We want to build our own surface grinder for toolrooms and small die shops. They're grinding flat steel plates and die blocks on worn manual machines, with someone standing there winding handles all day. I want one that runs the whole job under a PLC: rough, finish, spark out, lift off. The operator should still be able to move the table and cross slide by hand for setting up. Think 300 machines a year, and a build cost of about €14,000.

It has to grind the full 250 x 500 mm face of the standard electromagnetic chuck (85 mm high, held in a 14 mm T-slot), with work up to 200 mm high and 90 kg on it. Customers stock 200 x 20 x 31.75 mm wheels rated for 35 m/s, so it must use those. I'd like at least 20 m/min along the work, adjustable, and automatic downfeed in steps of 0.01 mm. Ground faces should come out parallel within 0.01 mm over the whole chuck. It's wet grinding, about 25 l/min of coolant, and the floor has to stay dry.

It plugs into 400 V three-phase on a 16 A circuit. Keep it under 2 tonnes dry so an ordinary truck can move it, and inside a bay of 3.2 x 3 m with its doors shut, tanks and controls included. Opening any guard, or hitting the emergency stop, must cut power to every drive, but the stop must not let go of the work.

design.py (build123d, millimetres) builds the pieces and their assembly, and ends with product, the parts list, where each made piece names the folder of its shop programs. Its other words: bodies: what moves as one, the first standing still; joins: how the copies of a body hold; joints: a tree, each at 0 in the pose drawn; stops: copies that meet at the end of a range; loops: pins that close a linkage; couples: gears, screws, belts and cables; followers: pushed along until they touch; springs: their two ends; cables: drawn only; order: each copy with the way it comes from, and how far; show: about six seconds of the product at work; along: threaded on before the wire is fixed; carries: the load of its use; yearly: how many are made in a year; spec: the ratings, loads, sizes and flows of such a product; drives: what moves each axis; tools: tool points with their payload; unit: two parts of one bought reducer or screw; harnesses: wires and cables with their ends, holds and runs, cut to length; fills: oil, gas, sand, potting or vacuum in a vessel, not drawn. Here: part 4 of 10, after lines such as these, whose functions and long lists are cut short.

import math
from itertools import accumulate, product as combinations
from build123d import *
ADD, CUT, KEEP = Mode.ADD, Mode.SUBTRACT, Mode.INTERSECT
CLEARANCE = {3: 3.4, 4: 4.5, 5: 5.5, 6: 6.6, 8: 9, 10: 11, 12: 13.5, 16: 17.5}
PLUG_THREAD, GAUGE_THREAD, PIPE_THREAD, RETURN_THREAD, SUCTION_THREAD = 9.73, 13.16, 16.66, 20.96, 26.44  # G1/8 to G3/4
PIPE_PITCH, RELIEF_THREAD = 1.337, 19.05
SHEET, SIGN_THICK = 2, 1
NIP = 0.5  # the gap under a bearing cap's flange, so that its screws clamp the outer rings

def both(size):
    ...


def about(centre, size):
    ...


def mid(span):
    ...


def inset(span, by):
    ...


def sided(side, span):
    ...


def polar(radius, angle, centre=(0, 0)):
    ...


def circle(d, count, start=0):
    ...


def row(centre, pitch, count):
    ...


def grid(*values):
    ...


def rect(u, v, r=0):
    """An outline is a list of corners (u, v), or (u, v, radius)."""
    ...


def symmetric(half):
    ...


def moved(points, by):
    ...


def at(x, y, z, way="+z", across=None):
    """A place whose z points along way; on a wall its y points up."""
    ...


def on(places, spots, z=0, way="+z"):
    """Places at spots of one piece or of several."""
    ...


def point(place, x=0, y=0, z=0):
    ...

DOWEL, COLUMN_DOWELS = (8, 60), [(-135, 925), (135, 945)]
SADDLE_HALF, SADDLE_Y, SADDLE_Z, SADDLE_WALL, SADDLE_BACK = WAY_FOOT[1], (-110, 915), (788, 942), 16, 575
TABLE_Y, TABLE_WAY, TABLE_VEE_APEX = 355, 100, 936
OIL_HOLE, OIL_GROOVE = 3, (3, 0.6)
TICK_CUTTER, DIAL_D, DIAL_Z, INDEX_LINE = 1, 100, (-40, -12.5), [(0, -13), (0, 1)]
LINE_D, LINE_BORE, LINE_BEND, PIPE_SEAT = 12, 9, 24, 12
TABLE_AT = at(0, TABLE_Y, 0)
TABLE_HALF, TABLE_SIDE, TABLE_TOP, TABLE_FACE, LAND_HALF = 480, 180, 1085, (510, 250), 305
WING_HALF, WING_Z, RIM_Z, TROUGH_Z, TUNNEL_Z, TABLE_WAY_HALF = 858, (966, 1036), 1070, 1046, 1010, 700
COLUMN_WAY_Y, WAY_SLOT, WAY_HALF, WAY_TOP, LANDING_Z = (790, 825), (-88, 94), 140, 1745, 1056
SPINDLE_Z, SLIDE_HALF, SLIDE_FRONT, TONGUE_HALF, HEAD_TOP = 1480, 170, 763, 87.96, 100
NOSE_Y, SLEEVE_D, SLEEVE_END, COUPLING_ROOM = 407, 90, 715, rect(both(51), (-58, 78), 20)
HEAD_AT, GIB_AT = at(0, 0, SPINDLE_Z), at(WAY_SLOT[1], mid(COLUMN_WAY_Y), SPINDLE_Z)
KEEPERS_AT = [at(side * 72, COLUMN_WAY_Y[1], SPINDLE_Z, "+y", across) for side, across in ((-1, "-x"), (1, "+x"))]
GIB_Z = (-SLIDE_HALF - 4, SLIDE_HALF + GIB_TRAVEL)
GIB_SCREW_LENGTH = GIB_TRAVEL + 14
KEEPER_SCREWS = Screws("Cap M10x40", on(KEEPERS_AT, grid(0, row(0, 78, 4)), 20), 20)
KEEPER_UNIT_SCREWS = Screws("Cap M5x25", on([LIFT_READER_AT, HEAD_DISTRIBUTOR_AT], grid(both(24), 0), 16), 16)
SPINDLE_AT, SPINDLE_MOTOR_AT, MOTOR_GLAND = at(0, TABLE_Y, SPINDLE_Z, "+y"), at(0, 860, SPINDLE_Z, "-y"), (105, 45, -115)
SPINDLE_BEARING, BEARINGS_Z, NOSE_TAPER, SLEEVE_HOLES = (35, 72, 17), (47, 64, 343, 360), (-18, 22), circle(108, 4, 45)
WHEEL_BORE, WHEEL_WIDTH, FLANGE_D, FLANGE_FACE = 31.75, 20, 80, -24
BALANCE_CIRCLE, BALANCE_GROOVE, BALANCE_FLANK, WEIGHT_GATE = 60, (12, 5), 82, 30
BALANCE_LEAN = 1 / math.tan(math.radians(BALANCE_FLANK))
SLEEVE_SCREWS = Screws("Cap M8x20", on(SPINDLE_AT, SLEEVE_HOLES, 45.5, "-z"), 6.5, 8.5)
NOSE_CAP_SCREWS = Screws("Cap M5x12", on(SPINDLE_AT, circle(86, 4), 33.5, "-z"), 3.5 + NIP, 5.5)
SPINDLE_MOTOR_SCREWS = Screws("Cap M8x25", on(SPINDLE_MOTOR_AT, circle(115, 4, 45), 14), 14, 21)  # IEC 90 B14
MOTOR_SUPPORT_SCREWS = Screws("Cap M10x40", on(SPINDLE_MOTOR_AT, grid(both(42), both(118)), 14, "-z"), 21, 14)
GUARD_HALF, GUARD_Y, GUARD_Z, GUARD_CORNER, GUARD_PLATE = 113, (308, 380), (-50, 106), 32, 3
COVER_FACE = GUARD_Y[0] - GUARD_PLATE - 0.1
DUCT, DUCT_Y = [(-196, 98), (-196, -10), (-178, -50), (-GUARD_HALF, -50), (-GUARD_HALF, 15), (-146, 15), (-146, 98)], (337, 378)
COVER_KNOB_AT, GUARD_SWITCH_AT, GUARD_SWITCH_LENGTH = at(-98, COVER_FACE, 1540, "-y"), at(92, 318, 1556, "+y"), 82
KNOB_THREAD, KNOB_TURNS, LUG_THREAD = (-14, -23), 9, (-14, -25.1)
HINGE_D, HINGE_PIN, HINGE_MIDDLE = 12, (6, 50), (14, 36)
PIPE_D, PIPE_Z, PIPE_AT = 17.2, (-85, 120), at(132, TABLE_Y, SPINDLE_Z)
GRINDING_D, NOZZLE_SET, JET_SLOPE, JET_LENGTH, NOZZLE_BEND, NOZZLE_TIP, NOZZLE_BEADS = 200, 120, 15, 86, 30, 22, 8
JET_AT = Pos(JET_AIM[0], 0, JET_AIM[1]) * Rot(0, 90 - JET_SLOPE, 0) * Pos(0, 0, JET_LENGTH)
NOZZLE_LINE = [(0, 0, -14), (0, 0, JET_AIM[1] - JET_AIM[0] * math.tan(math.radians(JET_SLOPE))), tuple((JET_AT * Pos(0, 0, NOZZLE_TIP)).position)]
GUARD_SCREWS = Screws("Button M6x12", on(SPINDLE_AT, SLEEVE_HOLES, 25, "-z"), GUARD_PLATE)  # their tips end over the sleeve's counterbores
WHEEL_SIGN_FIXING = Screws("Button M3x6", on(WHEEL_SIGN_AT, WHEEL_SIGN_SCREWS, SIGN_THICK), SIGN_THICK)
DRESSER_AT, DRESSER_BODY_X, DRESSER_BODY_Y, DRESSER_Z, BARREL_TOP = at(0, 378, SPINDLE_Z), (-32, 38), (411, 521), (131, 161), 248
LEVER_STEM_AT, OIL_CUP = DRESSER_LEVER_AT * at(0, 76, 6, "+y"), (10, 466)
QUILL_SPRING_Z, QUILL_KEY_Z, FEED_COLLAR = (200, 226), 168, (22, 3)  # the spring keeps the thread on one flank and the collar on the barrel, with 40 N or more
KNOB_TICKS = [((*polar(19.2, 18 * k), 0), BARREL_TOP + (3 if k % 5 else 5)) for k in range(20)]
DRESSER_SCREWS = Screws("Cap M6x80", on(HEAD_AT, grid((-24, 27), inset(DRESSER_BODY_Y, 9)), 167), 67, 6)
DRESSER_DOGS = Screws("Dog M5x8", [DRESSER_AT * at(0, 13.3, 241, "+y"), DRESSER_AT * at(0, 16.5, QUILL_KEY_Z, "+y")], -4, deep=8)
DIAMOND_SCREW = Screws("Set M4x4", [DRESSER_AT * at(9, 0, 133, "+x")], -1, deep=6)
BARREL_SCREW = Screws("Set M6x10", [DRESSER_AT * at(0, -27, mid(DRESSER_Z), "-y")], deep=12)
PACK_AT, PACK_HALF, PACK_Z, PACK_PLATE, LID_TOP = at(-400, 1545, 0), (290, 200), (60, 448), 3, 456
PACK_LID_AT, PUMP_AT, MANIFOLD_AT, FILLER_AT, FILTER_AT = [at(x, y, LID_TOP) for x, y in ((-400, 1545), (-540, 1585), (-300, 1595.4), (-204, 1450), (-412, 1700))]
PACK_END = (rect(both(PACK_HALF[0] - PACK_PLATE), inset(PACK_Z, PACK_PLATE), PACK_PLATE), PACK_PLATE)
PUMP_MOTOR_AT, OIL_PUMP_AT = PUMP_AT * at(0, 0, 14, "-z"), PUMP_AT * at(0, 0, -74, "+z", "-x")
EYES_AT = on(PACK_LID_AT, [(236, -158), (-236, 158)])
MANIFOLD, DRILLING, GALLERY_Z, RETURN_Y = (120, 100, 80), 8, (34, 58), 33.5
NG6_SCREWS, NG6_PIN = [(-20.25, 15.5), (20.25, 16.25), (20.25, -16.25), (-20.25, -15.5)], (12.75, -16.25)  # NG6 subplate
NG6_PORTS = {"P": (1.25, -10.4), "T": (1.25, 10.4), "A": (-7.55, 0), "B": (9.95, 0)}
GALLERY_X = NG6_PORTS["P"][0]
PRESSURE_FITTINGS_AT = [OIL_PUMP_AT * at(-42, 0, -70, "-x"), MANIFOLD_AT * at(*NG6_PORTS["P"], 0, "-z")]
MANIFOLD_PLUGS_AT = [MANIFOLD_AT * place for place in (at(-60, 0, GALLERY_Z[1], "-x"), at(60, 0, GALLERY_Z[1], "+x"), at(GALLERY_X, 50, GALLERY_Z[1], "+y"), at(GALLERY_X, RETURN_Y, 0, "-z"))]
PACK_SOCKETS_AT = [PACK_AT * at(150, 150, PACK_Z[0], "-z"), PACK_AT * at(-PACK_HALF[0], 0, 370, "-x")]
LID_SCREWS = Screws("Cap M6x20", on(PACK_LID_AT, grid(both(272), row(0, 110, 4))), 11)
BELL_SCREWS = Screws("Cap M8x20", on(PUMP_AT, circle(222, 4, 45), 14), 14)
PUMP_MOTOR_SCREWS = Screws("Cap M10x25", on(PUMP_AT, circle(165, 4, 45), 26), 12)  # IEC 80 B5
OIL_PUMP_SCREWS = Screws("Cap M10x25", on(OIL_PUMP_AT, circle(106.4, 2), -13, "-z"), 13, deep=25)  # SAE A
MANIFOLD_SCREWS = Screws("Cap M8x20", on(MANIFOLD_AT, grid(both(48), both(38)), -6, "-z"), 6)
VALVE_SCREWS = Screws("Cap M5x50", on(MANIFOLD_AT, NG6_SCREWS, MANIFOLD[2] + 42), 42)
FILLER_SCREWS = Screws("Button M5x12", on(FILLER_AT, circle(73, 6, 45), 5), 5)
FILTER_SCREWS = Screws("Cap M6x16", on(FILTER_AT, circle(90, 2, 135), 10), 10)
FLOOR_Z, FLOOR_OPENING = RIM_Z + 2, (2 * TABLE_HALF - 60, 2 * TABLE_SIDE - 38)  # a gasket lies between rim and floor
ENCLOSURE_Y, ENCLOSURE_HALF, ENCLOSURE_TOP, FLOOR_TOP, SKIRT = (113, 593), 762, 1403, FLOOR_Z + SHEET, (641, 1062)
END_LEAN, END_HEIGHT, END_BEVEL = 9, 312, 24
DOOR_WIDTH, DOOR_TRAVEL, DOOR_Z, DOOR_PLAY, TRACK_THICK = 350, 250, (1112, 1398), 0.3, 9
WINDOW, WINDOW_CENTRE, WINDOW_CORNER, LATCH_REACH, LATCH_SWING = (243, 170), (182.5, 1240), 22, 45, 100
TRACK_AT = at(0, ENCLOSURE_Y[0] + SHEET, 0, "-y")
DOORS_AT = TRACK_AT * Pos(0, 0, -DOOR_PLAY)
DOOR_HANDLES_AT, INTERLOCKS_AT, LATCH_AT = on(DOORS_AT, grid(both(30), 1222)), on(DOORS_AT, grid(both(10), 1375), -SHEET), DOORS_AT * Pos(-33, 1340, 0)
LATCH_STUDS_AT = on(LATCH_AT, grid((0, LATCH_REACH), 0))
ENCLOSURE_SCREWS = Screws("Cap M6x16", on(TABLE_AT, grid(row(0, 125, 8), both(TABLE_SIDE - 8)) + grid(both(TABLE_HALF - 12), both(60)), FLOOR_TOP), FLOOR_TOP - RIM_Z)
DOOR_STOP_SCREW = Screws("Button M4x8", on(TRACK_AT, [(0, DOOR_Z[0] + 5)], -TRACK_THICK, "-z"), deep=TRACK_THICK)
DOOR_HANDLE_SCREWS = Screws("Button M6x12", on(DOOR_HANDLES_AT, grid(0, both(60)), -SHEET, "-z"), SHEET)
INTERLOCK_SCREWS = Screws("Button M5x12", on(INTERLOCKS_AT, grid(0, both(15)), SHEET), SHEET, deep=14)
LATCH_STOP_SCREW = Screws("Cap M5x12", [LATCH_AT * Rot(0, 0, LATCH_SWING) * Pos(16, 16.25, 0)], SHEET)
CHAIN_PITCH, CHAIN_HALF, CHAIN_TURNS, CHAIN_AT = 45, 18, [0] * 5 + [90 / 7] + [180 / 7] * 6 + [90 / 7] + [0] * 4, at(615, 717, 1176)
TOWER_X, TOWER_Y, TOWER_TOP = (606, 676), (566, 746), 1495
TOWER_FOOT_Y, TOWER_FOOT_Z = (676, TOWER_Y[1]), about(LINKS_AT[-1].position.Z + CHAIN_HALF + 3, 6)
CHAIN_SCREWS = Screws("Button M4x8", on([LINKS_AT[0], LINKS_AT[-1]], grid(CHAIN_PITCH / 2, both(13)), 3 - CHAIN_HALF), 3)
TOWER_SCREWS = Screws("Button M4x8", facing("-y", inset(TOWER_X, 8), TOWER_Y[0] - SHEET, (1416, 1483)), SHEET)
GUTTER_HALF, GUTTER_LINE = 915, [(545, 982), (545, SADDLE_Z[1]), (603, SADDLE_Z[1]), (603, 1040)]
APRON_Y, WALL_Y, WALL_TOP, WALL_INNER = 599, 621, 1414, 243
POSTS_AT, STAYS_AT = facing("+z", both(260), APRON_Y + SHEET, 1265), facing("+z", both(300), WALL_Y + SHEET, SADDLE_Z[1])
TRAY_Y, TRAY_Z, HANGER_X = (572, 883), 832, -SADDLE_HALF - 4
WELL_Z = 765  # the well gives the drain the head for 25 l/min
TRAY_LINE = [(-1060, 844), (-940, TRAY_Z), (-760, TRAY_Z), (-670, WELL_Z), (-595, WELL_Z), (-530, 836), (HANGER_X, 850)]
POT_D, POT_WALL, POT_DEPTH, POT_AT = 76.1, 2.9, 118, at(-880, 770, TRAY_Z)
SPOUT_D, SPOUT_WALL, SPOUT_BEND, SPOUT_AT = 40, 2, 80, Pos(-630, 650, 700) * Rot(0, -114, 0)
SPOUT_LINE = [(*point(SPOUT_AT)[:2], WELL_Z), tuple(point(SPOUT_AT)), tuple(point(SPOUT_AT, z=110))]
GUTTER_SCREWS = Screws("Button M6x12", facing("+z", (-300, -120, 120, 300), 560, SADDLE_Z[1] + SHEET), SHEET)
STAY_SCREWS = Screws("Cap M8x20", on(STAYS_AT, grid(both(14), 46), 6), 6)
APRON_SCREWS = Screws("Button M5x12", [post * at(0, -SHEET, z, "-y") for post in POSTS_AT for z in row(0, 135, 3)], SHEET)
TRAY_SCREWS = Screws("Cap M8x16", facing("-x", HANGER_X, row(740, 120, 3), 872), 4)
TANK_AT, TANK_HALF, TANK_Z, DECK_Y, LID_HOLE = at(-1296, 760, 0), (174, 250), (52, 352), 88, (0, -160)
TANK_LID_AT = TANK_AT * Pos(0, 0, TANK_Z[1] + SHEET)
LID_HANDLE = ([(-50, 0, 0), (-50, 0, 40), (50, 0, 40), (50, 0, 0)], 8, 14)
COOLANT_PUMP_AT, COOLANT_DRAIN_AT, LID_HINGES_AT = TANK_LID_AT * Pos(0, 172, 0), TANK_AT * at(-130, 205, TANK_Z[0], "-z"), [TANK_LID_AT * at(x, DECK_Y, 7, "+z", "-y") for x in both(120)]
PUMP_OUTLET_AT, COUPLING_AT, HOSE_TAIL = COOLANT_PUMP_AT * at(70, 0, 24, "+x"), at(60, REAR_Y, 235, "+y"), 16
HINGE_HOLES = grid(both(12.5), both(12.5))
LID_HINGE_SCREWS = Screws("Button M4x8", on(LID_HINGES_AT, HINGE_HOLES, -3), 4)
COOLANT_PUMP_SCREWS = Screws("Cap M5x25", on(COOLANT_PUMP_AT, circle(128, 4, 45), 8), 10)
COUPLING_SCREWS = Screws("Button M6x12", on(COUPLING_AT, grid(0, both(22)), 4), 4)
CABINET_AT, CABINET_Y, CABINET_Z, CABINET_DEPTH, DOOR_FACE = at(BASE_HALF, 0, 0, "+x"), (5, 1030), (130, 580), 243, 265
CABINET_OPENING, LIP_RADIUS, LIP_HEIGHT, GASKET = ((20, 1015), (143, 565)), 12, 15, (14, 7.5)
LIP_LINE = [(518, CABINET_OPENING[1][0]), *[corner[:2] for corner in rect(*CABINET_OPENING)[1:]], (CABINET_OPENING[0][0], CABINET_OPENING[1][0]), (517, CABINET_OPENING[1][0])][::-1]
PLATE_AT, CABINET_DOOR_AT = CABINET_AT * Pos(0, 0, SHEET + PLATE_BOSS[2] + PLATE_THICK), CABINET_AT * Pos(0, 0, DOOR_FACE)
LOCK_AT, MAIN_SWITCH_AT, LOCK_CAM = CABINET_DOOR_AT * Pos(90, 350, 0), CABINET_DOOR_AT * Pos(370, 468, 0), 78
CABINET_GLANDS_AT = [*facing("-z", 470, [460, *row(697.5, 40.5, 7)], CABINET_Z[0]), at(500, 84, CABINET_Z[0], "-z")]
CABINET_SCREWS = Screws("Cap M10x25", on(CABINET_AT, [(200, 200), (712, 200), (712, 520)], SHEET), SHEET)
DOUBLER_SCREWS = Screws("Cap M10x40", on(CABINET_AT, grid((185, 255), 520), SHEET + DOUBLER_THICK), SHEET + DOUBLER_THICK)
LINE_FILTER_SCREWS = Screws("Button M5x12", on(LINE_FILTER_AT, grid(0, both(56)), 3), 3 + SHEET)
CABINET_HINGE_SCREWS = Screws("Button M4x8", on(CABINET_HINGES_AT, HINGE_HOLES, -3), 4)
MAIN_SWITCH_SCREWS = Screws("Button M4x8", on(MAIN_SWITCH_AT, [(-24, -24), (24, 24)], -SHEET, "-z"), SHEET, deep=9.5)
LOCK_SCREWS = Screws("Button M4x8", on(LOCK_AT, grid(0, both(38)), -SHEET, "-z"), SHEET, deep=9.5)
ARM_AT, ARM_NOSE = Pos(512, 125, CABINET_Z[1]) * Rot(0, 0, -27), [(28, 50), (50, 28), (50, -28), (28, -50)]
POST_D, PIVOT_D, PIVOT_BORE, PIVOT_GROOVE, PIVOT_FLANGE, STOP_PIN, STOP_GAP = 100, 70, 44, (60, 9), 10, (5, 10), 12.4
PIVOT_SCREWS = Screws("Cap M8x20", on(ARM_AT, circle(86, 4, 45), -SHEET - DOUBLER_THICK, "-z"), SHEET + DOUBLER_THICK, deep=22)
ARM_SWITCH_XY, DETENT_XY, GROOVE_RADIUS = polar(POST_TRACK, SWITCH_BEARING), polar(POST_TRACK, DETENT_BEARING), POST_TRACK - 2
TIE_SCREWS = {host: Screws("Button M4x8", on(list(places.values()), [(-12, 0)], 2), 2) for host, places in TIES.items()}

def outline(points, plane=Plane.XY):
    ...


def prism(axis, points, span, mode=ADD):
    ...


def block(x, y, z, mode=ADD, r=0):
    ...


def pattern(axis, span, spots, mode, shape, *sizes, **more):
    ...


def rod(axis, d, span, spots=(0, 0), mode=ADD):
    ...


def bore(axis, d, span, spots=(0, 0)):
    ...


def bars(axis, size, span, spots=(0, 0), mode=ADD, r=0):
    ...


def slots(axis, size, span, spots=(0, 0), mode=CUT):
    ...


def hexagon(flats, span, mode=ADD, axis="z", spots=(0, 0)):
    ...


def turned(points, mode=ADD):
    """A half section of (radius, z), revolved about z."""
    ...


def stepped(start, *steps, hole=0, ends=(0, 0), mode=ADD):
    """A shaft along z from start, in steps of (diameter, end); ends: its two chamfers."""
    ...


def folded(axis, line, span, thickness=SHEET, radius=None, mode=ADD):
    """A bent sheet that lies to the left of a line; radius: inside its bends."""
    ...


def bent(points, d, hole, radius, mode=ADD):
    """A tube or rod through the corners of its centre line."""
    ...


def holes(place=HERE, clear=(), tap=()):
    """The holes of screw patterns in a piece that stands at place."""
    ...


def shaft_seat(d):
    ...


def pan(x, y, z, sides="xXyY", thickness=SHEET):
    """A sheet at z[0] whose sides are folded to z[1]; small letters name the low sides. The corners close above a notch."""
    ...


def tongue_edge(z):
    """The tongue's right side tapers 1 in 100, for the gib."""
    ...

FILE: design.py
def make_keeper():
    with BuildPart() as piece:
        block((-13, 58), both(SLIDE_HALF), (0, 20))
        slots("z", (OIL_GROOVE[0], 300 + OIL_GROOVE[0]), (0, OIL_GROOVE[1]), (36, 0))
        bore("z", 2.5, (0, 10), (36, 0))
        bore("z", 6, (10, 20), (36, 0))
        holes(KEEPERS_AT[0], [KEEPER_SCREWS], [KEEPER_UNIT_SCREWS])
    return piece.part


def make_gib():
    with BuildPart() as piece:
        prism("y", [*[(-0.03, z) for z in GIB_Z], *[(tongue_edge(z) - WAY_SLOT[1], z) for z in GIB_Z[::-1]]], both(17))
    return piece.part


def make_gib_screw():
    with BuildPart() as piece:
        stepped(-GIB_SCREW_LENGTH, (8, -2.5), (6.2, 0), (24, 7), ends=(0.8, 0.5))
        block(both(12), both(1.5), (4.5, 7), CUT)
    return piece.part


def make_way_wiper():
    with BuildPart() as piece:
        block(both(22), (-15, 0), (0, 3))
        bore("z", 4.5, (0, 3), grid(both(12), -9))
    return piece.part


def make_head_buffer():
    with BuildPart() as piece:
        stepped(-14, (8, 0), (30, 40), ends=(0.5, 2))
    return piece.part


def make_lift_reader():
    with BuildPart() as piece:
        block(both(32), (-10, 22), (0, 16))
        bore("z", 5.5, (0, 16), grid(both(24), 0))
    return piece.part


def make_head_limit_switch():
    with BuildPart() as piece:
        bars("z", (26, 30), (0, 12), r=2)
        bore("z", 5.5, (0, 12), grid(0, both(7)))
    return piece.part


def nose_radius(z):
    """The spindle's nose tapers 1 in 7.5 from 25.4."""
    return (25.4 - (NOSE_TAPER[1] - z) / 7.5) / 2


def make_spindle():
    with BuildPart() as piece:
        journal = SPINDLE_BEARING[0] + 0.01
        stepped(-40, (16, -24), (13.6, -21), (16, NOSE_TAPER[1]), (25.4, 27), (44, 47), (journal, 81), (34.4, 343), (journal, 376), (32.6, 378), (35, 387), (30, 407), (24, 437), ends=(1, 1))
        turned([(0, NOSE_TAPER[0]), *[(nose_radius(z), z) for z in NOSE_TAPER], (0, NOSE_TAPER[1])])
        slots("y", (8, 25), (8, 13), (0, 421.5))
    return piece.part


def make_spindle_sleeve():
    with BuildPart() as piece:
        stepped(37 + NIP, (128, 52), (SLEEVE_D, 395), hole=64, ends=(0.5, 1.5))
        bore("z", SPINDLE_BEARING[1], (37, 81))
        stepped(338, (SPINDLE_BEARING[1], 381), (77, 385), (76, 395), mode=CUT)
        holes(SPINDLE_AT, [SLEEVE_SCREWS], [NOSE_CAP_SCREWS])
    return piece.part


def make_spindle_spacer():
    with BuildPart() as piece:
        stepped(0, (44, 262), hole=35.2)
    return piece.part


def make_nose_cap():
    with BuildPart() as piece:
        stepped(28, (128, 37), (71.95, 47), hole=44.6, ends=(0.5, 0.5))
        bore("z", 63, (44, 47))
        for z in (31, 35, 39):
            bore("z", 49, (z, z + 2))
        holes(SPINDLE_AT, [NOSE_CAP_SCREWS], [GUARD_SCREWS])
    return piece.part


def make_tail_cap():
    with BuildPart() as piece:
        stepped(387, (76, 392), (73.5, 395), (84, 404), hole=30.6, ends=(0.8, 0))
        bore("z", 6.5, (399, 404), circle(60, 2))
    return piece.part


def make_wheel_hub():
    with BuildPart() as piece:
        stepped(-28, (30, -12), (27.6, -9), (WHEEL_BORE - 0.05, WHEEL_WIDTH / 2), (FLANGE_D, 20), hole=17, ends=(1, 0.5))
        turned([(0, -20), *[(nose_radius(z), z) for z in (-20, 20)], (0, 20)], CUT)
        stepped(WHEEL_WIDTH / 2, (56, WHEEL_WIDTH / 2 + 1), hole=WHEEL_BORE - 0.05, mode=CUT)
    return piece.part


def make_wheel_flange():
    with BuildPart() as piece:
        (width, depth), r = BALANCE_GROOVE, BALANCE_CIRCLE / 2
        stepped(FLANGE_FACE, (FLANGE_D, -WHEEL_WIDTH / 2), hole=30, ends=(0.5, 0))
        bore("z", 56, (-12, -WHEEL_WIDTH / 2))
        turned(moved(symmetric([(width / 2 - depth * BALANCE_LEAN, 0), (width / 2, depth)]), (r, FLANGE_FACE)), CUT)
        bore("z", width + 1, (FLANGE_FACE, FLANGE_FACE + depth), polar(r, WEIGHT_GATE))
        bore("z", 4.5, (FLANGE_FACE, FLANGE_FACE + depth), circle(40, 2, 120))
    return piece.part


def make_balance_weight():
    with BuildPart() as piece:
        turned([(2, 0), *[(BALANCE_GROOVE[0] / 2 - 0.05 - z * BALANCE_LEAN, z) for z in (0, 7)], (2, 7)])
    return piece.part


def make_wheel_nut():
    with BuildPart() as piece:
        hexagon(24, (0, 10))
        turned([(8, 0), (12, 0), (14, 1.2), (14, 8.8), (12, 10), (8, 10)], KEEP)
    return piece.part


def make_motor_support():
    with BuildPart() as piece:
        bars("z", (114, 268), (0, 35), r=10)
        bore("z", 64, (0, 35))
        bore("z", 95.03, (0, 4))
        holes(SPINDLE_MOTOR_AT, [SPINDLE_MOTOR_SCREWS, MOTOR_SUPPORT_SCREWS])
    return piece.part


def finned_motor(d, length):
    """A motor's ribbed frame and fan cowl, behind a flange at z = 0."""
    stepped(-length, (d, 70 - length), (d - 22, -30), (0.6 * d, -8), ends=(14, 0))
    with BuildSketch(Plane.XY.offset(70 - length)) as fins:
        with PolarLocations(d / 2 - 8, 24, 7.5):
            Rectangle(14, 3)
    extrude(fins.sketch, length - 110)


def make_spindle_motor_case():
    with BuildPart() as piece:
        finned_motor(176, 285)
        stepped(-16, (140, 0), (95, 3))
        block((70, 128), both(45), (-140, -50), r=5)
        bore("y", 20, (35, 45), MOTOR_GLAND[::2])
        shaft_seat(24)
        holes(SPINDLE_MOTOR_AT, tap=[SPINDLE_MOTOR_SCREWS])
    return piece.part


def guard_outline():
    return symmetric([(GUARD_HALF, GUARD_Z[0]), (GUARD_HALF, GUARD_Z[1], GUARD_CORNER)])


def make_guard_back():
    with BuildPart() as piece:
        span = (GUARD_Y[1], GUARD_Y[1] + GUARD_PLATE)
        prism("y", guard_outline(), span)
        rod("y", 128, span)
        bore("y", 50, span)
        block(both(11), span, (72, GUARD_Z[1]), CUT)
        bore("y", 18, span, (GUARD_SWITCH_AT.position.X, GUARD_SWITCH_AT.position.Z - SPINDLE_Z))
        holes(HEAD_AT, [GUARD_SCREWS])
    return piece.part


def make_guard_band():
    with BuildPart() as piece:
        folded("y", [corner[:2] for corner in guard_outline()], GUARD_Y, GUARD_PLATE, GUARD_CORNER - GUARD_PLATE)
        block(both(12), (328, GUARD_Y[1]), (100, GUARD_Z[1]), CUT)
        prism("x", rect(inset(DUCT_Y, 5), (-40, 8), 4), (-GUARD_HALF, -100), CUT)
    return piece.part


def make_guard_lug():
    with BuildPart() as piece:
        wall, face = GUARD_PLATE - GUARD_HALF - COVER_KNOB_AT.position.X, COVER_FACE - GUARD_Y[0]
        block((wall, wall + 20), both(10), (LUG_THREAD[1], face))
        bore("z", 9.5, (LUG_THREAD[0], face))
        bore("z", 8, LUG_THREAD)
    return piece.part


def make_guard_switch():
    with BuildPart() as piece:
        stepped(0, (18, GUARD_SWITCH_LENGTH), ends=(0, 1))
    return piece.part


def make_wheel_cover():
    with BuildPart() as piece:
        span = (COVER_FACE, COVER_FACE + GUARD_PLATE)
        prism("y", guard_outline(), span)
        bore("y", 8, span, (COVER_KNOB_AT.position.X, COVER_KNOB_AT.position.Z - SPINDLE_Z))
        holes(HEAD_AT, tap=[WHEEL_SIGN_FIXING])
    return piece.part


def make_cover_knob():
    with BuildPart() as piece:
        stepped(KNOB_THREAD[1], (8, KNOB_THREAD[0]), (6.2, 0), (16, 4), (34, 16), ends=(0.8, 2))
    return piece.part


def make_latch_cam(length):
    with BuildPart() as piece:
        slots("z", (16, length + 8), (0, 3), (0, 4 - length / 2), ADD)
        bars("z", (7.1, 7.1), (0, 3), mode=CUT)
    return piece.part


def make_hinge_fork():
    """Its two knuckles keep the cover's knuckle between them."""
    with BuildPart() as piece:
        d, length = HINGE_PIN
        stepped(0, (HINGE_D, length), ends=(1, 1))
        block((4, 7), (-14, -1.8), (2, length - 2))
        bore("z", HINGE_D + 0.6, HINGE_MIDDLE)
        bore("z", d, (0, length))
    return piece.part


def make_hinge_socket():
    with BuildPart() as piece:
        span = (HINGE_MIDDLE[0], HINGE_MIDDLE[1] - 0.5)
        rod("z", HINGE_D, span)
        block((4, 7), both(1.4), span)
        bore("z", HINGE_PIN[0] + 0.2, span)
    return piece.part


def make_duct_cheek():
    with BuildPart() as piece:
        prism("y", DUCT, both(SHEET / 2))
    return piece.part


def make_duct_wall(line):
    with BuildPart() as piece:
        folded("y", line, DUCT_Y)
    return piece.part


def make_extraction_stub():
    with BuildPart() as piece:
        stepped(0, (64, 48), hole=40)
        bore("z", 58, (4, 48))
    return piece.part


def make_pipe_clamp():
    with BuildPart() as piece:
        block((GUARD_HALF - PIPE_AT.position.X, 20), both(14), (-20, 10))
        bore("z", 17.5, (-20, 10))
        bore("x", 8, (0, 20))
    return piece.part


def make_coolant_pipe():
    with BuildPart() as piece:
        stepped(PIPE_Z[0] - 10, (PIPE_THREAD, PIPE_Z[0]), (PIPE_D, PIPE_Z[1]), (PIPE_THREAD, PIPE_Z[1] + 10), hole=10.8)
    return piece.part


def make_coolant_valve():
    with BuildPart() as piece:
        hexagon(21, (0, 50))
        rod("z", 26, (12, 38))
        rod("y", 14, (-18, 0), (0, 25))
        bore("z", 10, (0, 50))
        bore("y", 7.1, (-18, -9), (0, 25))
        for span in ((0, 11), (39, 50)):
            bore("z", PIPE_THREAD, span)
    return piece.part


def make_valve_lever():
    with BuildPart() as piece:
        rod("y", 7, (-26, -9.1))
        slots("y", (14, 96), (-22, -18.1), (0, 40), ADD)
    return piece.part


def make_hose_fitting():
    with BuildPart() as piece:
        stepped(-10, (PIPE_THREAD, 0), (18, 38), (26, 80), hole=10)
        hexagon(24, (14, 32))
        bore("z", 10, (0, 40))
    return piece.part


def make_nozzle():
    with BuildPart() as piece:
        hexagon(22, (-14, 0))
        bent(NOZZLE_LINE, 16, 0, NOZZLE_BEND)
        with BuildLine(mode=Mode.PRIVATE) as path:
            FilletPolyline(*NOZZLE_LINE, radius=NOZZLE_BEND)
        with Locations(*[path.wire().location_at(share) for share in row(0.5, 1 / NOZZLE_BEADS, NOZZLE_BEADS)]):
            Cone(10.5, 9, 10)
        with Locations(JET_AT * Pos(0, 0, NOZZLE_TIP / 2)):
            Cone(5.5, 9, NOZZLE_TIP)
            Cone(4, 5, NOZZLE_TIP, mode=CUT)
        bent(NOZZLE_LINE, 11, 0, NOZZLE_BEND, CUT)
        stepped(-14, (10, -11), (PIPE_THREAD, 0), mode=CUT)
    return piece.part


def make_dresser_body():
    with BuildPart() as piece:
        block(DRESSER_BODY_X, DRESSER_BODY_Y, (HEAD_TOP, DRESSER_Z[1]))
        block(both(15), DRESSER_BODY_Y, DRESSER_Z, CUT)
        block((0, DRESSER_BODY_X[1]), (448, 492), (140, DRESSER_Z[1]), CUT)
        bore("x", 8, (DRESSER_BODY_X[1] - 18, DRESSER_BODY_X[1]), (497, 116))
        holes(HEAD_AT, [DRESSER_SCREWS])
    return piece.part


def make_dresser_lid():
    with BuildPart() as piece:
        block(DRESSER_BODY_X, DRESSER_BODY_Y, (DRESSER_Z[1], 173))
        bore("z", 6, (DRESSER_Z[1], 173), OIL_CUP)
        holes(HEAD_AT, [DRESSER_SCREWS])
    return piece.part


def make_oil_cup():
    with BuildPart() as piece:
        stepped(-6, (6, 0), (12, 13), (15, 17), ends=(0, 1))
    return piece.part


def make_dresser_slide():
    with BuildPart() as piece:
        span = inset(DRESSER_Z, 0.03)
        prism("z", symmetric([(25, -27, 3), (25, 27), (14.97, 27, 6.5), (14.97, 140)]), span)
        bore("z", 34, span)
        bore("x", DOWEL[0], both(15), (110, mid(DRESSER_Z)))
        holes(DRESSER_AT, tap=[BARREL_SCREW])
    return piece.part


def make_dresser_barrel():
    with BuildPart() as piece:
        stepped(110, (33.96, BARREL_TOP), hole=14)
        bore("z", 20, (110, QUILL_SPRING_Z[1]))
        slots("y", (8, 50), (-18, -15.5), (0, 195))
        holes(DRESSER_AT, tap=[DRESSER_DOGS])
    return piece.part


def make_dresser_knob():
    with BuildPart() as piece:
        stepped(BARREL_TOP + 0.2, (38, BARREL_TOP + 10), (42, BARREL_TOP + 24), ends=(0, 1))
        bore("z", 10, (BARREL_TOP, BARREL_TOP + 18))
        bore("z", FEED_COLLAR[0] + 2, (BARREL_TOP, BARREL_TOP + FEED_COLLAR[1]))
        for end in {end for _, end in KNOB_TICKS}:
            bore("z", TICK_CUTTER, (BARREL_TOP, end), [spot[:2] for spot, other in KNOB_TICKS if other == end])
    return piece.part


def make_dresser_screw():
    with BuildPart() as piece:
        neck = [(13.95, 239.3), (10.4, 242.7), (13.95, BARREL_TOP)]
        stepped(160, (10, 222.5), (8.4, 226), *neck, (FEED_COLLAR[0], BARREL_TOP + FEED_COLLAR[1]), (10.03, BARREL_TOP + 16), ends=(0.8, 0.5))
    return piece.part


def make_dresser_quill():
    with BuildPart() as piece:
        stepped(125, (19.96, QUILL_SPRING_Z[0]))
        bore("z", 10, (155, QUILL_SPRING_Z[0]))
        bore("z", 10.1, (125, 142))
        slots("y", (3.2, 32), (8.3, 11), (0, QUILL_KEY_Z + 12.5))
        holes(DRESSER_AT, tap=[DIAMOND_SCREW])
    return piece.part


def make_diamond():
    with BuildPart() as piece:
        turned([(0, 102), (5, 109), (5, 142), (0, 142)])
    return piece.part


def make_dresser_lever():
    with BuildPart() as piece:
        block(both(10), (-11, 76), (0.2, 11.8), r=4)
        bore("z", 10, (0, 12))
        slots("z", (8.1, 34), (0, 12), (0, 42.5))
        bore("y", 8, (62, 76), (0, 6))
    return piece.part


def make_lever_stem():
    with BuildPart() as piece:
        stepped(-10, (8, -2.5), (6.2, 0), (10, 51), ends=(0.8, 1))
    return piece.part


def make_ball_knob():
    with BuildPart() as piece:
        Sphere(17.5)
        block(both(18), both(18), (-18, -16), CUT)
        bore("z", 10, (-16, 0))
    return piece.part


def make_dowel():
    with BuildPart() as piece:
        stepped(0, DOWEL, ends=(0.8, 0.8))
    return piece.part


def make_oil_trough():
    with BuildPart() as piece:
        half, (low, top) = PACK_HALF[0], PACK_Z
        folded("y", [(32 - half, top), (-half, top), (-half, low), (half, low), (half, top), (half - 32, top)], both(PACK_HALF[1]), PACK_PLATE)
        with Locations(*[PACK_AT.inverse() * place for place in PACK_SOCKETS_AT]):
            Hole(9, PACK_PLATE)
        holes(PACK_AT, [LID_SCREWS])
    return piece.part


def make_tank_plate(corners, thickness):
    with BuildPart() as piece:
        prism("y", corners, both(thickness / 2))
    return piece.part


def make_oil_tank_end():
    with BuildPart() as piece:
        add(make_tank_plate(*PACK_END))
        block(both(PACK_HALF[0] - 32), both(PACK_PLATE / 2), (PACK_Z[1] - PACK_PLATE, PACK_Z[1]))
    return piece.part


def make_oil_tank_skid():
    with BuildPart() as piece:
        folded("x", [(-30, PACK_Z[0]), (-30, 0), (30, 0), (30, PACK_Z[0])], both(PACK_HALF[1]), PACK_PLATE)
    return piece.part


def make_oil_tank_lid():
    with BuildPart() as piece:
        bars("z", (2 * PACK_HALF[0] + 6, 2 * PACK_HALF[1] + 16), (-6, 0), r=6)
        for place, d in ((PUMP_AT, 150), (FILLER_AT, 52), (FILTER_AT, 62), (PRESSURE_FITTINGS_AT[1], 30), *[(eye, 10.5) for eye in EYES_AT]):
            bore("z", d, (-6, 0), tuple((PACK_LID_AT.inverse() * place).position)[:2])
        holes(PACK_LID_AT, [LID_SCREWS, MANIFOLD_SCREWS], [BELL_SCREWS, FILLER_SCREWS, FILTER_SCREWS, TIE_SCREWS["Oil tank lid"]])
    return piece.part


def make_oil_tank_gasket():
    with BuildPart() as piece:
        bars("z", (2 * PACK_HALF[0], 2 * PACK_HALF[1] + 12), (-8, -6), r=6)
        bars("z", (2 * PACK_HALF[0] - 64, 2 * PACK_HALF[1] - 20), (-8, -6), mode=CUT, r=6)
        holes(PACK_LID_AT, [LID_SCREWS])
    return piece.part


def make_bell_housing():
    with BuildPart() as piece:
        turned([(41.3, -74), (68, -74), (72, 0), (122, 0), (122, 14), (65.02, 14), (65.02, 9), (63, 9), (60, -62), (41.3, -62)])
        holes(PUMP_AT, [BELL_SCREWS], [PUMP_MOTOR_SCREWS, OIL_PUMP_SCREWS])
    return piece.part


def make_pump_motor_case():
    with BuildPart() as piece:
        finned_motor(156, 240)
        stepped(-12, (200, 0), (130, 3.5))
        block(both(42), (60, 118), (-135, -50), r=5)
        shaft_seat(19)
        holes(PUMP_MOTOR_AT, [PUMP_MOTOR_SCREWS])
    return piece.part


def make_oil_pump_case():
    with BuildPart() as piece:
        bars("z", (84, 84), (-125, -13), r=14)
        slots("z", (130, 60), (-13, 0), mode=ADD)
        stepped(-13, (96, 0), (82.55, 6))
        shaft_seat(15.88)
        bore("z", SUCTION_THREAD, (-125, -108))
        bore("x", PIPE_THREAD, (-42, -28), (0, -70))
        holes(OIL_PUMP_AT, [OIL_PUMP_SCREWS])
    return piece.part


def make_strainer():
    with BuildPart() as piece:
        stepped(-165, (64, -65), (SUCTION_THREAD, 14), ends=(2, 1))
        bore("z", 21, (-160, 14))
    return piece.part

def make_manifold():
    with BuildPart() as piece:
        low, high = GALLERY_Z
        bars("z", MANIFOLD[:2], (0, MANIFOLD[2]))
        bore("z", 7, (high - 2, MANIFOLD[2]), list(NG6_PORTS.values()))
        bore("z", 4.1, (MANIFOLD[2] - 6, MANIFOLD[2]), NG6_PIN)
        # P: from the pump up to the valve, with the gauge and the relief cartridge on a cross gallery
        bore("z", PIPE_THREAD, (0, 17), NG6_PORTS["P"])
        bore("z", 9.5, (0, high - 2), NG6_PORTS["P"])
        bore("y", DRILLING, both(50), (GALLERY_X, low))
        bore("y", GAUGE_THREAD, (-50, -33), (GALLERY_X, low))
        bore("y", 12.7, (20, 50), (GALLERY_X, low))
        bore("y", RELIEF_THREAD, (27, 50), (GALLERY_X, low))
        # T: from the valve and the relief's side to the filter
        bore("y", DRILLING, (6, 50), (GALLERY_X, high))
        bore("z", 8.5, (0, high + 9), (GALLERY_X, RETURN_Y))
        bore("x", 12.5, (GALLERY_X, 60), (RETURN_Y, low))
        bore("x", RETURN_THREAD, (41, 60), (RETURN_Y, low))
        # A and B
        for side, port in zip(both(1), "AB"):
            bore("x", 8.5, (NG6_PORTS[port][0] - side, side * 60), (0, high))
        bore("y", DRILLING, (-50, 0), grid(both(38), high))
        bore("y", PIPE_THREAD, (-50, -33), grid(both(38), high))
        with Locations(*[MANIFOLD_AT.inverse() * place for place in MANIFOLD_PLUGS_AT]):
            Hole(PLUG_THREAD / 2, 10)
        holes(MANIFOLD_AT, tap=[MANIFOLD_SCREWS, VALVE_SCREWS])
    return piece.part


def make_directional_valve():
    with BuildPart() as piece:
        top = MANIFOLD[2]
        bars("z", (68, 46), (top, top + 42))
        rod("x", 40, both(104), (0, top + 22))
        bars("z", (30, 30), (top + 40, top + 72), grid(both(62), 0), r=3)
        holes(MANIFOLD_AT, [VALVE_SCREWS])
    return piece.part


def make_relief_valve():
    with BuildPart() as piece:
        stepped(-28, (12.66, -10), (RELIEF_THREAD, 0), (14, 38))
        hexagon(22, (0, 20))
    return piece.part


def make_pressure_gauge():
    with BuildPart() as piece:
        rod("z", GAUGE_THREAD, (-12, 0))
        hexagon(14, (0, 66))
        stepped(66, (50, 92), ends=(2, 1))
    return piece.part


def make_hose_adaptor():
    with BuildPart() as piece:
        stepped(-12, (PIPE_THREAD, 0), (18, 20))
        hexagon(22, (0, 8))
        bore("z", LINE_BORE, (-12, 20))
    return piece.part


def make_filler():
    with BuildPart() as piece:
        stepped(-80, (48, 0), (84, 5), (44, 22), (60, 52), ends=(2, 5))
        holes(FILLER_AT, [FILLER_SCREWS])
    return piece.part


def make_return_filter():
    with BuildPart() as piece:
        stepped(-300, (24, -150), (60, 0), (70, 56), (74, 70), ends=(0, 3))
        hexagon(24, (70, 82))
        rod("x", 32, (0, 38), (0, GALLERY_Z[0]))
        pattern("z", (0, 10), (0, 0), ADD, SlotOverall, 108, 24, rotation=135)
        bore("x", RETURN_THREAD, (22, 38), (0, GALLERY_Z[0]))
        bore("x", 14, (0, 22), (0, GALLERY_Z[0]))
        bore("z", 20, (-300, 46))
        holes(FILTER_AT, [FILTER_SCREWS])
    return piece.part


def make_eye_bolt():
    with BuildPart() as piece:
        stepped(-17, (10, 0), (25, 8))
        with Locations(at(0, 0, 23, "+y")):
            Torus(17.5, 5)
    return piece.part


def make_screw_plug(flats):
    with BuildPart() as piece:
        stepped(-12, (PIPE_THREAD, 0), (24, 3))
        hexagon(flats, (3, 11))
    return piece.part


def make_enclosure_floor():
    with BuildPart() as piece:
        front, rear = inset(ENCLOSURE_Y, SHEET)
        prism("z", symmetric([(ENCLOSURE_HALF - END_BEVEL + SHEET, front), *grid(ENCLOSURE_HALF, inset(ENCLOSURE_Y, END_BEVEL)), (ENCLOSURE_HALF - END_BEVEL + SHEET, rear)]), (FLOOR_Z, FLOOR_TOP))
        bars("z", FLOOR_OPENING, (FLOOR_Z, FLOOR_TOP), (0, TABLE_Y), CUT, 20)
        holes(clear=[ENCLOSURE_SCREWS])
    return piece.part


def make_floor_gasket():
    with BuildPart() as piece:
        bars("z", (2 * TABLE_HALF, 2 * TABLE_SIDE), (RIM_Z, FLOOR_Z), r=6)
        bars("z", FLOOR_OPENING, (RIM_Z, FLOOR_Z), mode=CUT, r=20)
        holes(TABLE_AT, [ENCLOSURE_SCREWS])
    return piece.part


def make_enclosure_wall(opening):
    with BuildPart() as piece:
        foot = ENCLOSURE_HALF - (END_BEVEL + SHEET / math.sqrt(2)) / math.cos(math.radians(END_LEAN))
        prism("y", symmetric([SKIRT, (foot, FLOOR_TOP), (foot - (ENCLOSURE_TOP - FLOOR_TOP) * math.tan(math.radians(END_LEAN)), ENCLOSURE_TOP), *opening]), (0, SHEET))
    return piece.part


def make_enclosure_end():
    """Its sides and top are bent in by 45 degrees, and mitred."""
    with BuildPart() as piece:
        half, flap = (ENCLOSURE_Y[1] - ENCLOSURE_Y[0]) / 2 - END_BEVEL, END_BEVEL * math.sqrt(2)
        folded("z", [(-2, -half - 2), (0, -half), (0, half), (-2, half + 2)], (0.55, END_HEIGHT - 3))
        folded("y", [(0, 0.35), (0, END_HEIGHT), (-2, END_HEIGHT + 2)], both(half - 3))
        extrude(outline(symmetric([(half - 3, 2.5), (half + END_BEVEL - 2, flap)]), Plane((0, 0, END_HEIGHT), (0, 1, 0), (1, 0, 1))), SHEET, dir=(-1, 0, -1))
        for side in both(1):
            corners = [(z, side * v) for z, v in ((0.55, 2.5), (END_HEIGHT - 3, 2.5), (END_HEIGHT + END_BEVEL - 2, flap), (4.1, flap))]
            extrude(outline(corners, Plane((0, side * half, 0), (0, 0, 1), (-1, -side, 0))), SHEET, dir=(-1, -side, 0))
    return piece.part


def make_door_track():
    with BuildPart() as piece:
        reach = DOOR_WIDTH + DOOR_TRAVEL
        block(both(reach + 10), (DOOR_Z[0] - 9, DOOR_Z[0] + 11), (-TRACK_THICK, 0))
        block(both(reach), (DOOR_Z[0], DOOR_Z[0] + 30), (-SHEET - 2 * DOOR_PLAY, 0), CUT, 3)
        holes(TRACK_AT, tap=[DOOR_STOP_SCREW])
    return piece.part


def make_door_guide():
    with BuildPart() as piece:
        block(both(145), (-20, 0), (-TRACK_THICK, 0))
        block(both(145), (-20, DOOR_Z[1] + 1 - ENCLOSURE_TOP), (-SHEET - 2 * DOOR_PLAY, 0), CUT)
    return piece.part


def window_outline(over):
    x, y = WINDOW[0] / 2 + over, WINDOW[1] / 2 + over
    return symmetric([(x - WINDOW_CORNER, -y), (x, WINDOW_CORNER - y), (x, y - WINDOW_CORNER), (x - WINDOW_CORNER, y)])


def make_door(side):
    with BuildPart() as piece:
        low, top = DOOR_Z
        prism("z", [(side * x, *rest) for x, *rest in [(2, low), (DOOR_WIDTH, low, 4), (DOOR_WIDTH, top, 4), (0.5, top), (0.5, low + 10), (2, low + 10)]], (-SHEET, 0))
        prism("z", moved(window_outline(0), (side * WINDOW_CENTRE[0], WINDOW_CENTRE[1])), (-SHEET, 0), CUT)
        bore("z", 5.3, (-SHEET, 0), [tuple(point(DOORS_AT.inverse() * stud)[:2]) for stud in LATCH_STUDS_AT])
        holes(DOORS_AT, [DOOR_HANDLE_SCREWS, INTERLOCK_SCREWS, LATCH_STOP_SCREW])
    return piece.part


def make_window():
    with BuildPart() as piece:
        prism("z", window_outline(9), (-3, 0))
    return piece.part


def make_door_handle():
    with BuildPart() as piece:
        bent([(0, -60, 0), (0, -60, 36), (0, 60, 36), (0, 60, 0)], 18, 0, 16)
        holes(DOOR_HANDLES_AT[0], tap=[DOOR_HANDLE_SCREWS])
    return piece.part


def make_door_latch():
    with BuildPart() as piece:
        block((-12, LATCH_REACH + 13), both(12), (3.3, 9.9), r=3)
        rod("z", 14, (0.1, 3.3))
        bore("z", 6.1, (0, 10))
        bars("z", (8.4, 30), (0, 10), (LATCH_REACH - 0.8, -12), CUT, 2.2)
    return piece.part


def make_interlock():
    with BuildPart() as piece:
        bars("z", (16, 44), (-12, 0), r=2)
        holes(INTERLOCKS_AT[0], tap=[INTERLOCK_SCREWS])
    return piece.part


def make_tower_side():
    with BuildPart() as piece:
        (front, back), wall, foot = TOWER_Y, ENCLOSURE_Y[1] - SHEET, TOWER_FOOT_Z[1]
        arch = [(608, ENCLOSURE_TOP), (608, 1430), (622, 1446), (662, 1446), (TOWER_FOOT_Y[0], 1430), (TOWER_FOOT_Y[0], foot)]
        prism("x", [(front, 1385), (wall, 1350), (wall, ENCLOSURE_TOP), *arch, (back, foot), (back, TOWER_TOP, 2 * SHEET), (front, TOWER_TOP, 2 * SHEET)], both(SHEET / 2))
    return piece.part


def make_tower_wrap():
    with BuildPart() as piece:
        front, back = TOWER_Y
        folded("x", [(back, TOWER_FOOT_Z[1]), (back, TOWER_TOP), (front, TOWER_TOP), (front, ENCLOSURE_TOP)], inset(TOWER_X, SHEET))
        prism("y", rect(inset(TOWER_X, 15), (1420, 1480), 4), (front, front + SHEET), CUT)
        holes(tap=[TOWER_SCREWS])
    return piece.part


def make_tower_cover():
    with BuildPart() as piece:
        prism("y", rect(TOWER_X, (1406, TOWER_TOP - 2), 2), (TOWER_Y[0] - SHEET, TOWER_Y[0]))
        holes(clear=[TOWER_SCREWS])
    return piece.part


def make_tower_foot():
    with BuildPart() as piece:
        block((TOWER_X[0], TOWER_X[0] + 90), TOWER_FOOT_Y, TOWER_FOOT_Z)
        bore("z", 24, TOWER_FOOT_Z, (mid(TOWER_X), CHAIN_AT.position.Y))
        holes(tap=[CHAIN_SCREWS])
    return piece.part


def make_chain_link():
    with BuildPart() as piece:
        for side in both(1):
            for x, cheek in ((0, sided(side, (22.6, 26))), (CHAIN_PITCH, sided(side, (19, 22.4)))):
                rod("y", 2 * CHAIN_HALF, cheek, (x, 0))
                block(sorted((x, CHAIN_PITCH / 2)), cheek, both(CHAIN_HALF))
                bore("y", 8.2 if x else 8, cheek, (x, 0))
            block(about(CHAIN_PITCH / 2, 8), sided(side, (19, 26)), both(CHAIN_HALF))
            block(about(CHAIN_PITCH / 2, 16), both(19), sided(side, (CHAIN_HALF - 3, CHAIN_HALF)))
        holes(CHAIN_AT, [CHAIN_SCREWS])
    return piece.part


def make_chain_pin():
    with BuildPart() as piece:
        stepped(19.2, (8.05, 26), (15, 27))
    return piece.part


def make_chain_bracket():
    with BuildPart() as piece:
        top = CHAIN_AT.position.Z - CHAIN_HALF
        folded("x", [(750, top), (WALL_Y + SHEET, top), (WALL_Y + SHEET, top - 50)], (555, 648), 3)
        holes(tap=[CHAIN_SCREWS, TIE_SCREWS["Chain bracket"]])
    return piece.part


def make_gutter():
    with BuildPart() as piece:
        folded("x", GUTTER_LINE, both(GUTTER_HALF))
        slots("z", (80, 18), about(SADDLE_Z[1], 6), (-860, 584))
        holes(clear=[GUTTER_SCREWS])
    return piece.part


def make_gutter_end():
    with BuildPart() as piece:
        prism("x", [(*corner, 2 * SHEET * (corner[1] == SADDLE_Z[1])) for corner in GUTTER_LINE], both(SHEET / 2))
    return piece.part


def make_splash_wall(side):
    with BuildPart() as piece:
        folded("x", [(WALL_Y + 18, WALL_TOP), (WALL_Y, WALL_TOP), (WALL_Y, 1080), (APRON_Y, 1045), (APRON_Y, 1005)], sided(side, (WALL_INNER, GUTTER_HALF - 4)))
        prism("y", [(side * x, z) for x, z in ((GUTTER_HALF - 4, 1095), (GUTTER_HALF - 4, WALL_TOP), (856, WALL_TOP), (856, WALL_TOP - 6))], (WALL_Y, WALL_Y + 18), CUT)
    return piece.part


def make_wall_stay():
    with BuildPart() as piece:
        folded("x", [(0, 360), (0, 0), (66, 0)], both(30), 6)
        holes(STAYS_AT[0], [STAY_SCREWS])
    return piece.part


def make_apron_post():
    with BuildPart() as piece:
        block(both(10), (0, 20), both(145))
        holes(POSTS_AT[0], tap=[APRON_SCREWS])
    return piece.part


def make_apron():
    with BuildPart() as piece:
        half = [(WALL_INNER - 3, 1020), (WALL_INNER - 3, 1110), (270, 1110), (270, WALL_TOP), (128, WALL_TOP), (128, 1150, 10)]
        prism("y", symmetric(half), (APRON_Y, APRON_Y + SHEET))
        block((128, WALL_INNER), (APRON_Y, APRON_Y + SHEET), (WALL_TOP, 1444))
        holes(clear=[APRON_SCREWS])
    return piece.part


def make_tray_floor():
    with BuildPart() as piece:
        folded("y", TRAY_LINE, TRAY_Y)
        bore("z", POT_D - 6, about(TRAY_Z, 6), tuple(point(POT_AT)[:2]))
        bore("z", SPOUT_D - 2 * SPOUT_WALL, about(WELL_Z, 6), SPOUT_LINE[0][:2])
    return piece.part


def make_tray_side():
    with BuildPart() as piece:
        prism("y", [*TRAY_LINE, (HANGER_X, 880), (-880, 868), (TRAY_LINE[0][0], 848)], both(SHEET / 2))
    return piece.part


def make_tray_hanger():
    with BuildPart() as piece:
        prism("x", rect(inset(TRAY_Y, -SHEET), (842, 890), 3), (HANGER_X, -SADDLE_HALF))
        holes(clear=[TRAY_SCREWS])
    return piece.part


def make_tray_spout():
    with BuildPart() as piece:
        bent(SPOUT_LINE, SPOUT_D, SPOUT_D - 2 * SPOUT_WALL, SPOUT_BEND)
    return piece.part


def make_hose_clip(d):
    with BuildPart() as piece:
        stepped(0, (d + 1.4, 9), hole=d)
        rod("y", 8, both(9), (d / 2 + 4.2, 4.5))
    return piece.part


def make_coolant_trough():
    with BuildPart() as piece:
        half, (low, top) = TANK_HALF[0], TANK_Z
        folded("y", [(-half, top), (-half, low), (half, low), (half, top)], both(TANK_HALF[1]))
        with Locations(TANK_AT.inverse() * COOLANT_DRAIN_AT):
            Hole(9, SHEET)
    return piece.part


def make_tank_lid(is_lid):
    with BuildPart() as piece:
        half, end = TANK_HALF[0] + 5, TANK_HALF[1] + 6
        if is_lid:
            pan(both(half), (-end, DECK_Y - 1), (0, -14), "xXy")
            slots("z", (60, 96), (-SHEET, 0), LID_HOLE)
        else:
            pan(both(half), (DECK_Y + 1, end), (0, -14), "xXY")
            bore("z", 100, (-SHEET, 0), (0, 172))
        holes(TANK_LID_AT, [COOLANT_PUMP_SCREWS], [LID_HINGE_SCREWS, TIE_SCREWS["Pump deck"]])
    return piece.part


def make_lid_handle():
    with BuildPart() as piece:
        bent(LID_HANDLE[0], LID_HANDLE[1], 0, LID_HANDLE[2])
    return piece.part


def make_chest_handle():
    with BuildPart() as piece:
        prism("z", symmetric([(48, -10), (48, 8), (24, 24, 12)]), (0, 2))
        rod("x", 12, both(36), (0, 7))
        bent([(-30, 0, 7), (-46, 0, 7), (-46, -58, 7), (46, -58, 7), (46, 0, 7), (30, 0, 7)], 7, 0, 9)
    return piece.part


def make_hinge_half(side):
    """side -1 is the leaf with the pin, 1 the flap."""
    with BuildPart() as piece:
        block(sided(side, (1, 20)), both(20), (-7, -3))
        bore("y", 10.4, both(20))
        for span in [both(10)] if side > 0 else [(-20, -10.2), (10.2, 20)]:
            rod("y", 10, span)
            block(sided(side, (1, 5.5)), span, (-7, -1))
        rod("y", 5 + 0.1 * (side > 0), both(20), mode=CUT if side > 0 else ADD)
        bore("z", CLEARANCE[4], (-7, -3), HINGE_HOLES)
    return piece.part


def make_coolant_pump():
    with BuildPart() as piece:
        stepped(-250, (94, -205), (50, 0), (146, 8), (70, 40), (108, 165), ends=(4, 12))
        block((-82, -40), both(28), (62, 118), r=4)
        rod("x", 28, (0, 66), (0, 24))
        rod("x", HOSE_TAIL, (66, 100), (0, 24))
        bore("z", 20, (-250, 32))
        bore("x", 13, (0, 100), (0, 24))
        bore("z", CLEARANCE[5], (0, 8), circle(128, 4, 45))
    return piece.part


def make_hose_coupling():
    with BuildPart() as piece:
        bars("z", (20, 60), (0, 4), r=4)
        bars("z", (20, 24), (4, 62))
        rod("x", HOSE_TAIL, both(42), (0, 50))
        bore("x", 13, both(42), (0, 50))
        holes(COUPLING_AT, [COUPLING_SCREWS])
    return piece.part


def make_cabinet_body():
    with BuildPart() as piece:
        pan(CABINET_Y, CABINET_Z, (0, CABINET_DEPTH - SHEET))
        for places, d in ((CABINET_GLANDS_AT, 20.4), ([ARM_AT], PIVOT_BORE), (on(ARM_AT, [ARM_SWITCH_XY, DETENT_XY]), CLEARANCE[12])):
            with Locations(*[CABINET_AT.inverse() * place for place in places]):
                Hole(d / 2, SHEET)
        holes(CABINET_AT, [CABINET_SCREWS, DOUBLER_SCREWS, LINE_FILTER_SCREWS, PIVOT_SCREWS], [CABINET_HINGE_SCREWS, TIE_SCREWS["Cabinet body"]])
    return piece.part


def make_cabinet_frame():
    with BuildPart() as piece:
        block(CABINET_Y, CABINET_Z, (-SHEET, 0))
        block(*CABINET_OPENING, (-SHEET, 0), CUT, LIP_RADIUS)
    return piece.part


def make_cabinet_lip():
    with BuildPart() as piece:
        folded("x", LIP_LINE, (0, LIP_HEIGHT), SHEET, LIP_RADIUS)
    return piece.part


def make_cabinet_door():
    with BuildPart() as piece:
        pan(CABINET_Y, CABINET_Z, (0, CABINET_DEPTH + 2 - DOOR_FACE))
        with Locations(*[CABINET_DOOR_AT.inverse() * place for place in (LOCK_AT, MAIN_SWITCH_AT)]):
            Hole(11.25, SHEET)
        holes(CABINET_DOOR_AT, [MAIN_SWITCH_SCREWS, LOCK_SCREWS], [CABINET_HINGE_SCREWS])
    return piece.part


def make_door_gasket():
    with BuildPart() as piece:
        for by, mode in ((-1 - GASKET[0] / 2, ADD), (GASKET[0] / 2 - 1, CUT)):
            block(*[inset(span, by) for span in CABINET_OPENING], (-SHEET - GASKET[1], -SHEET), mode, LIP_RADIUS - by)
    return piece.part
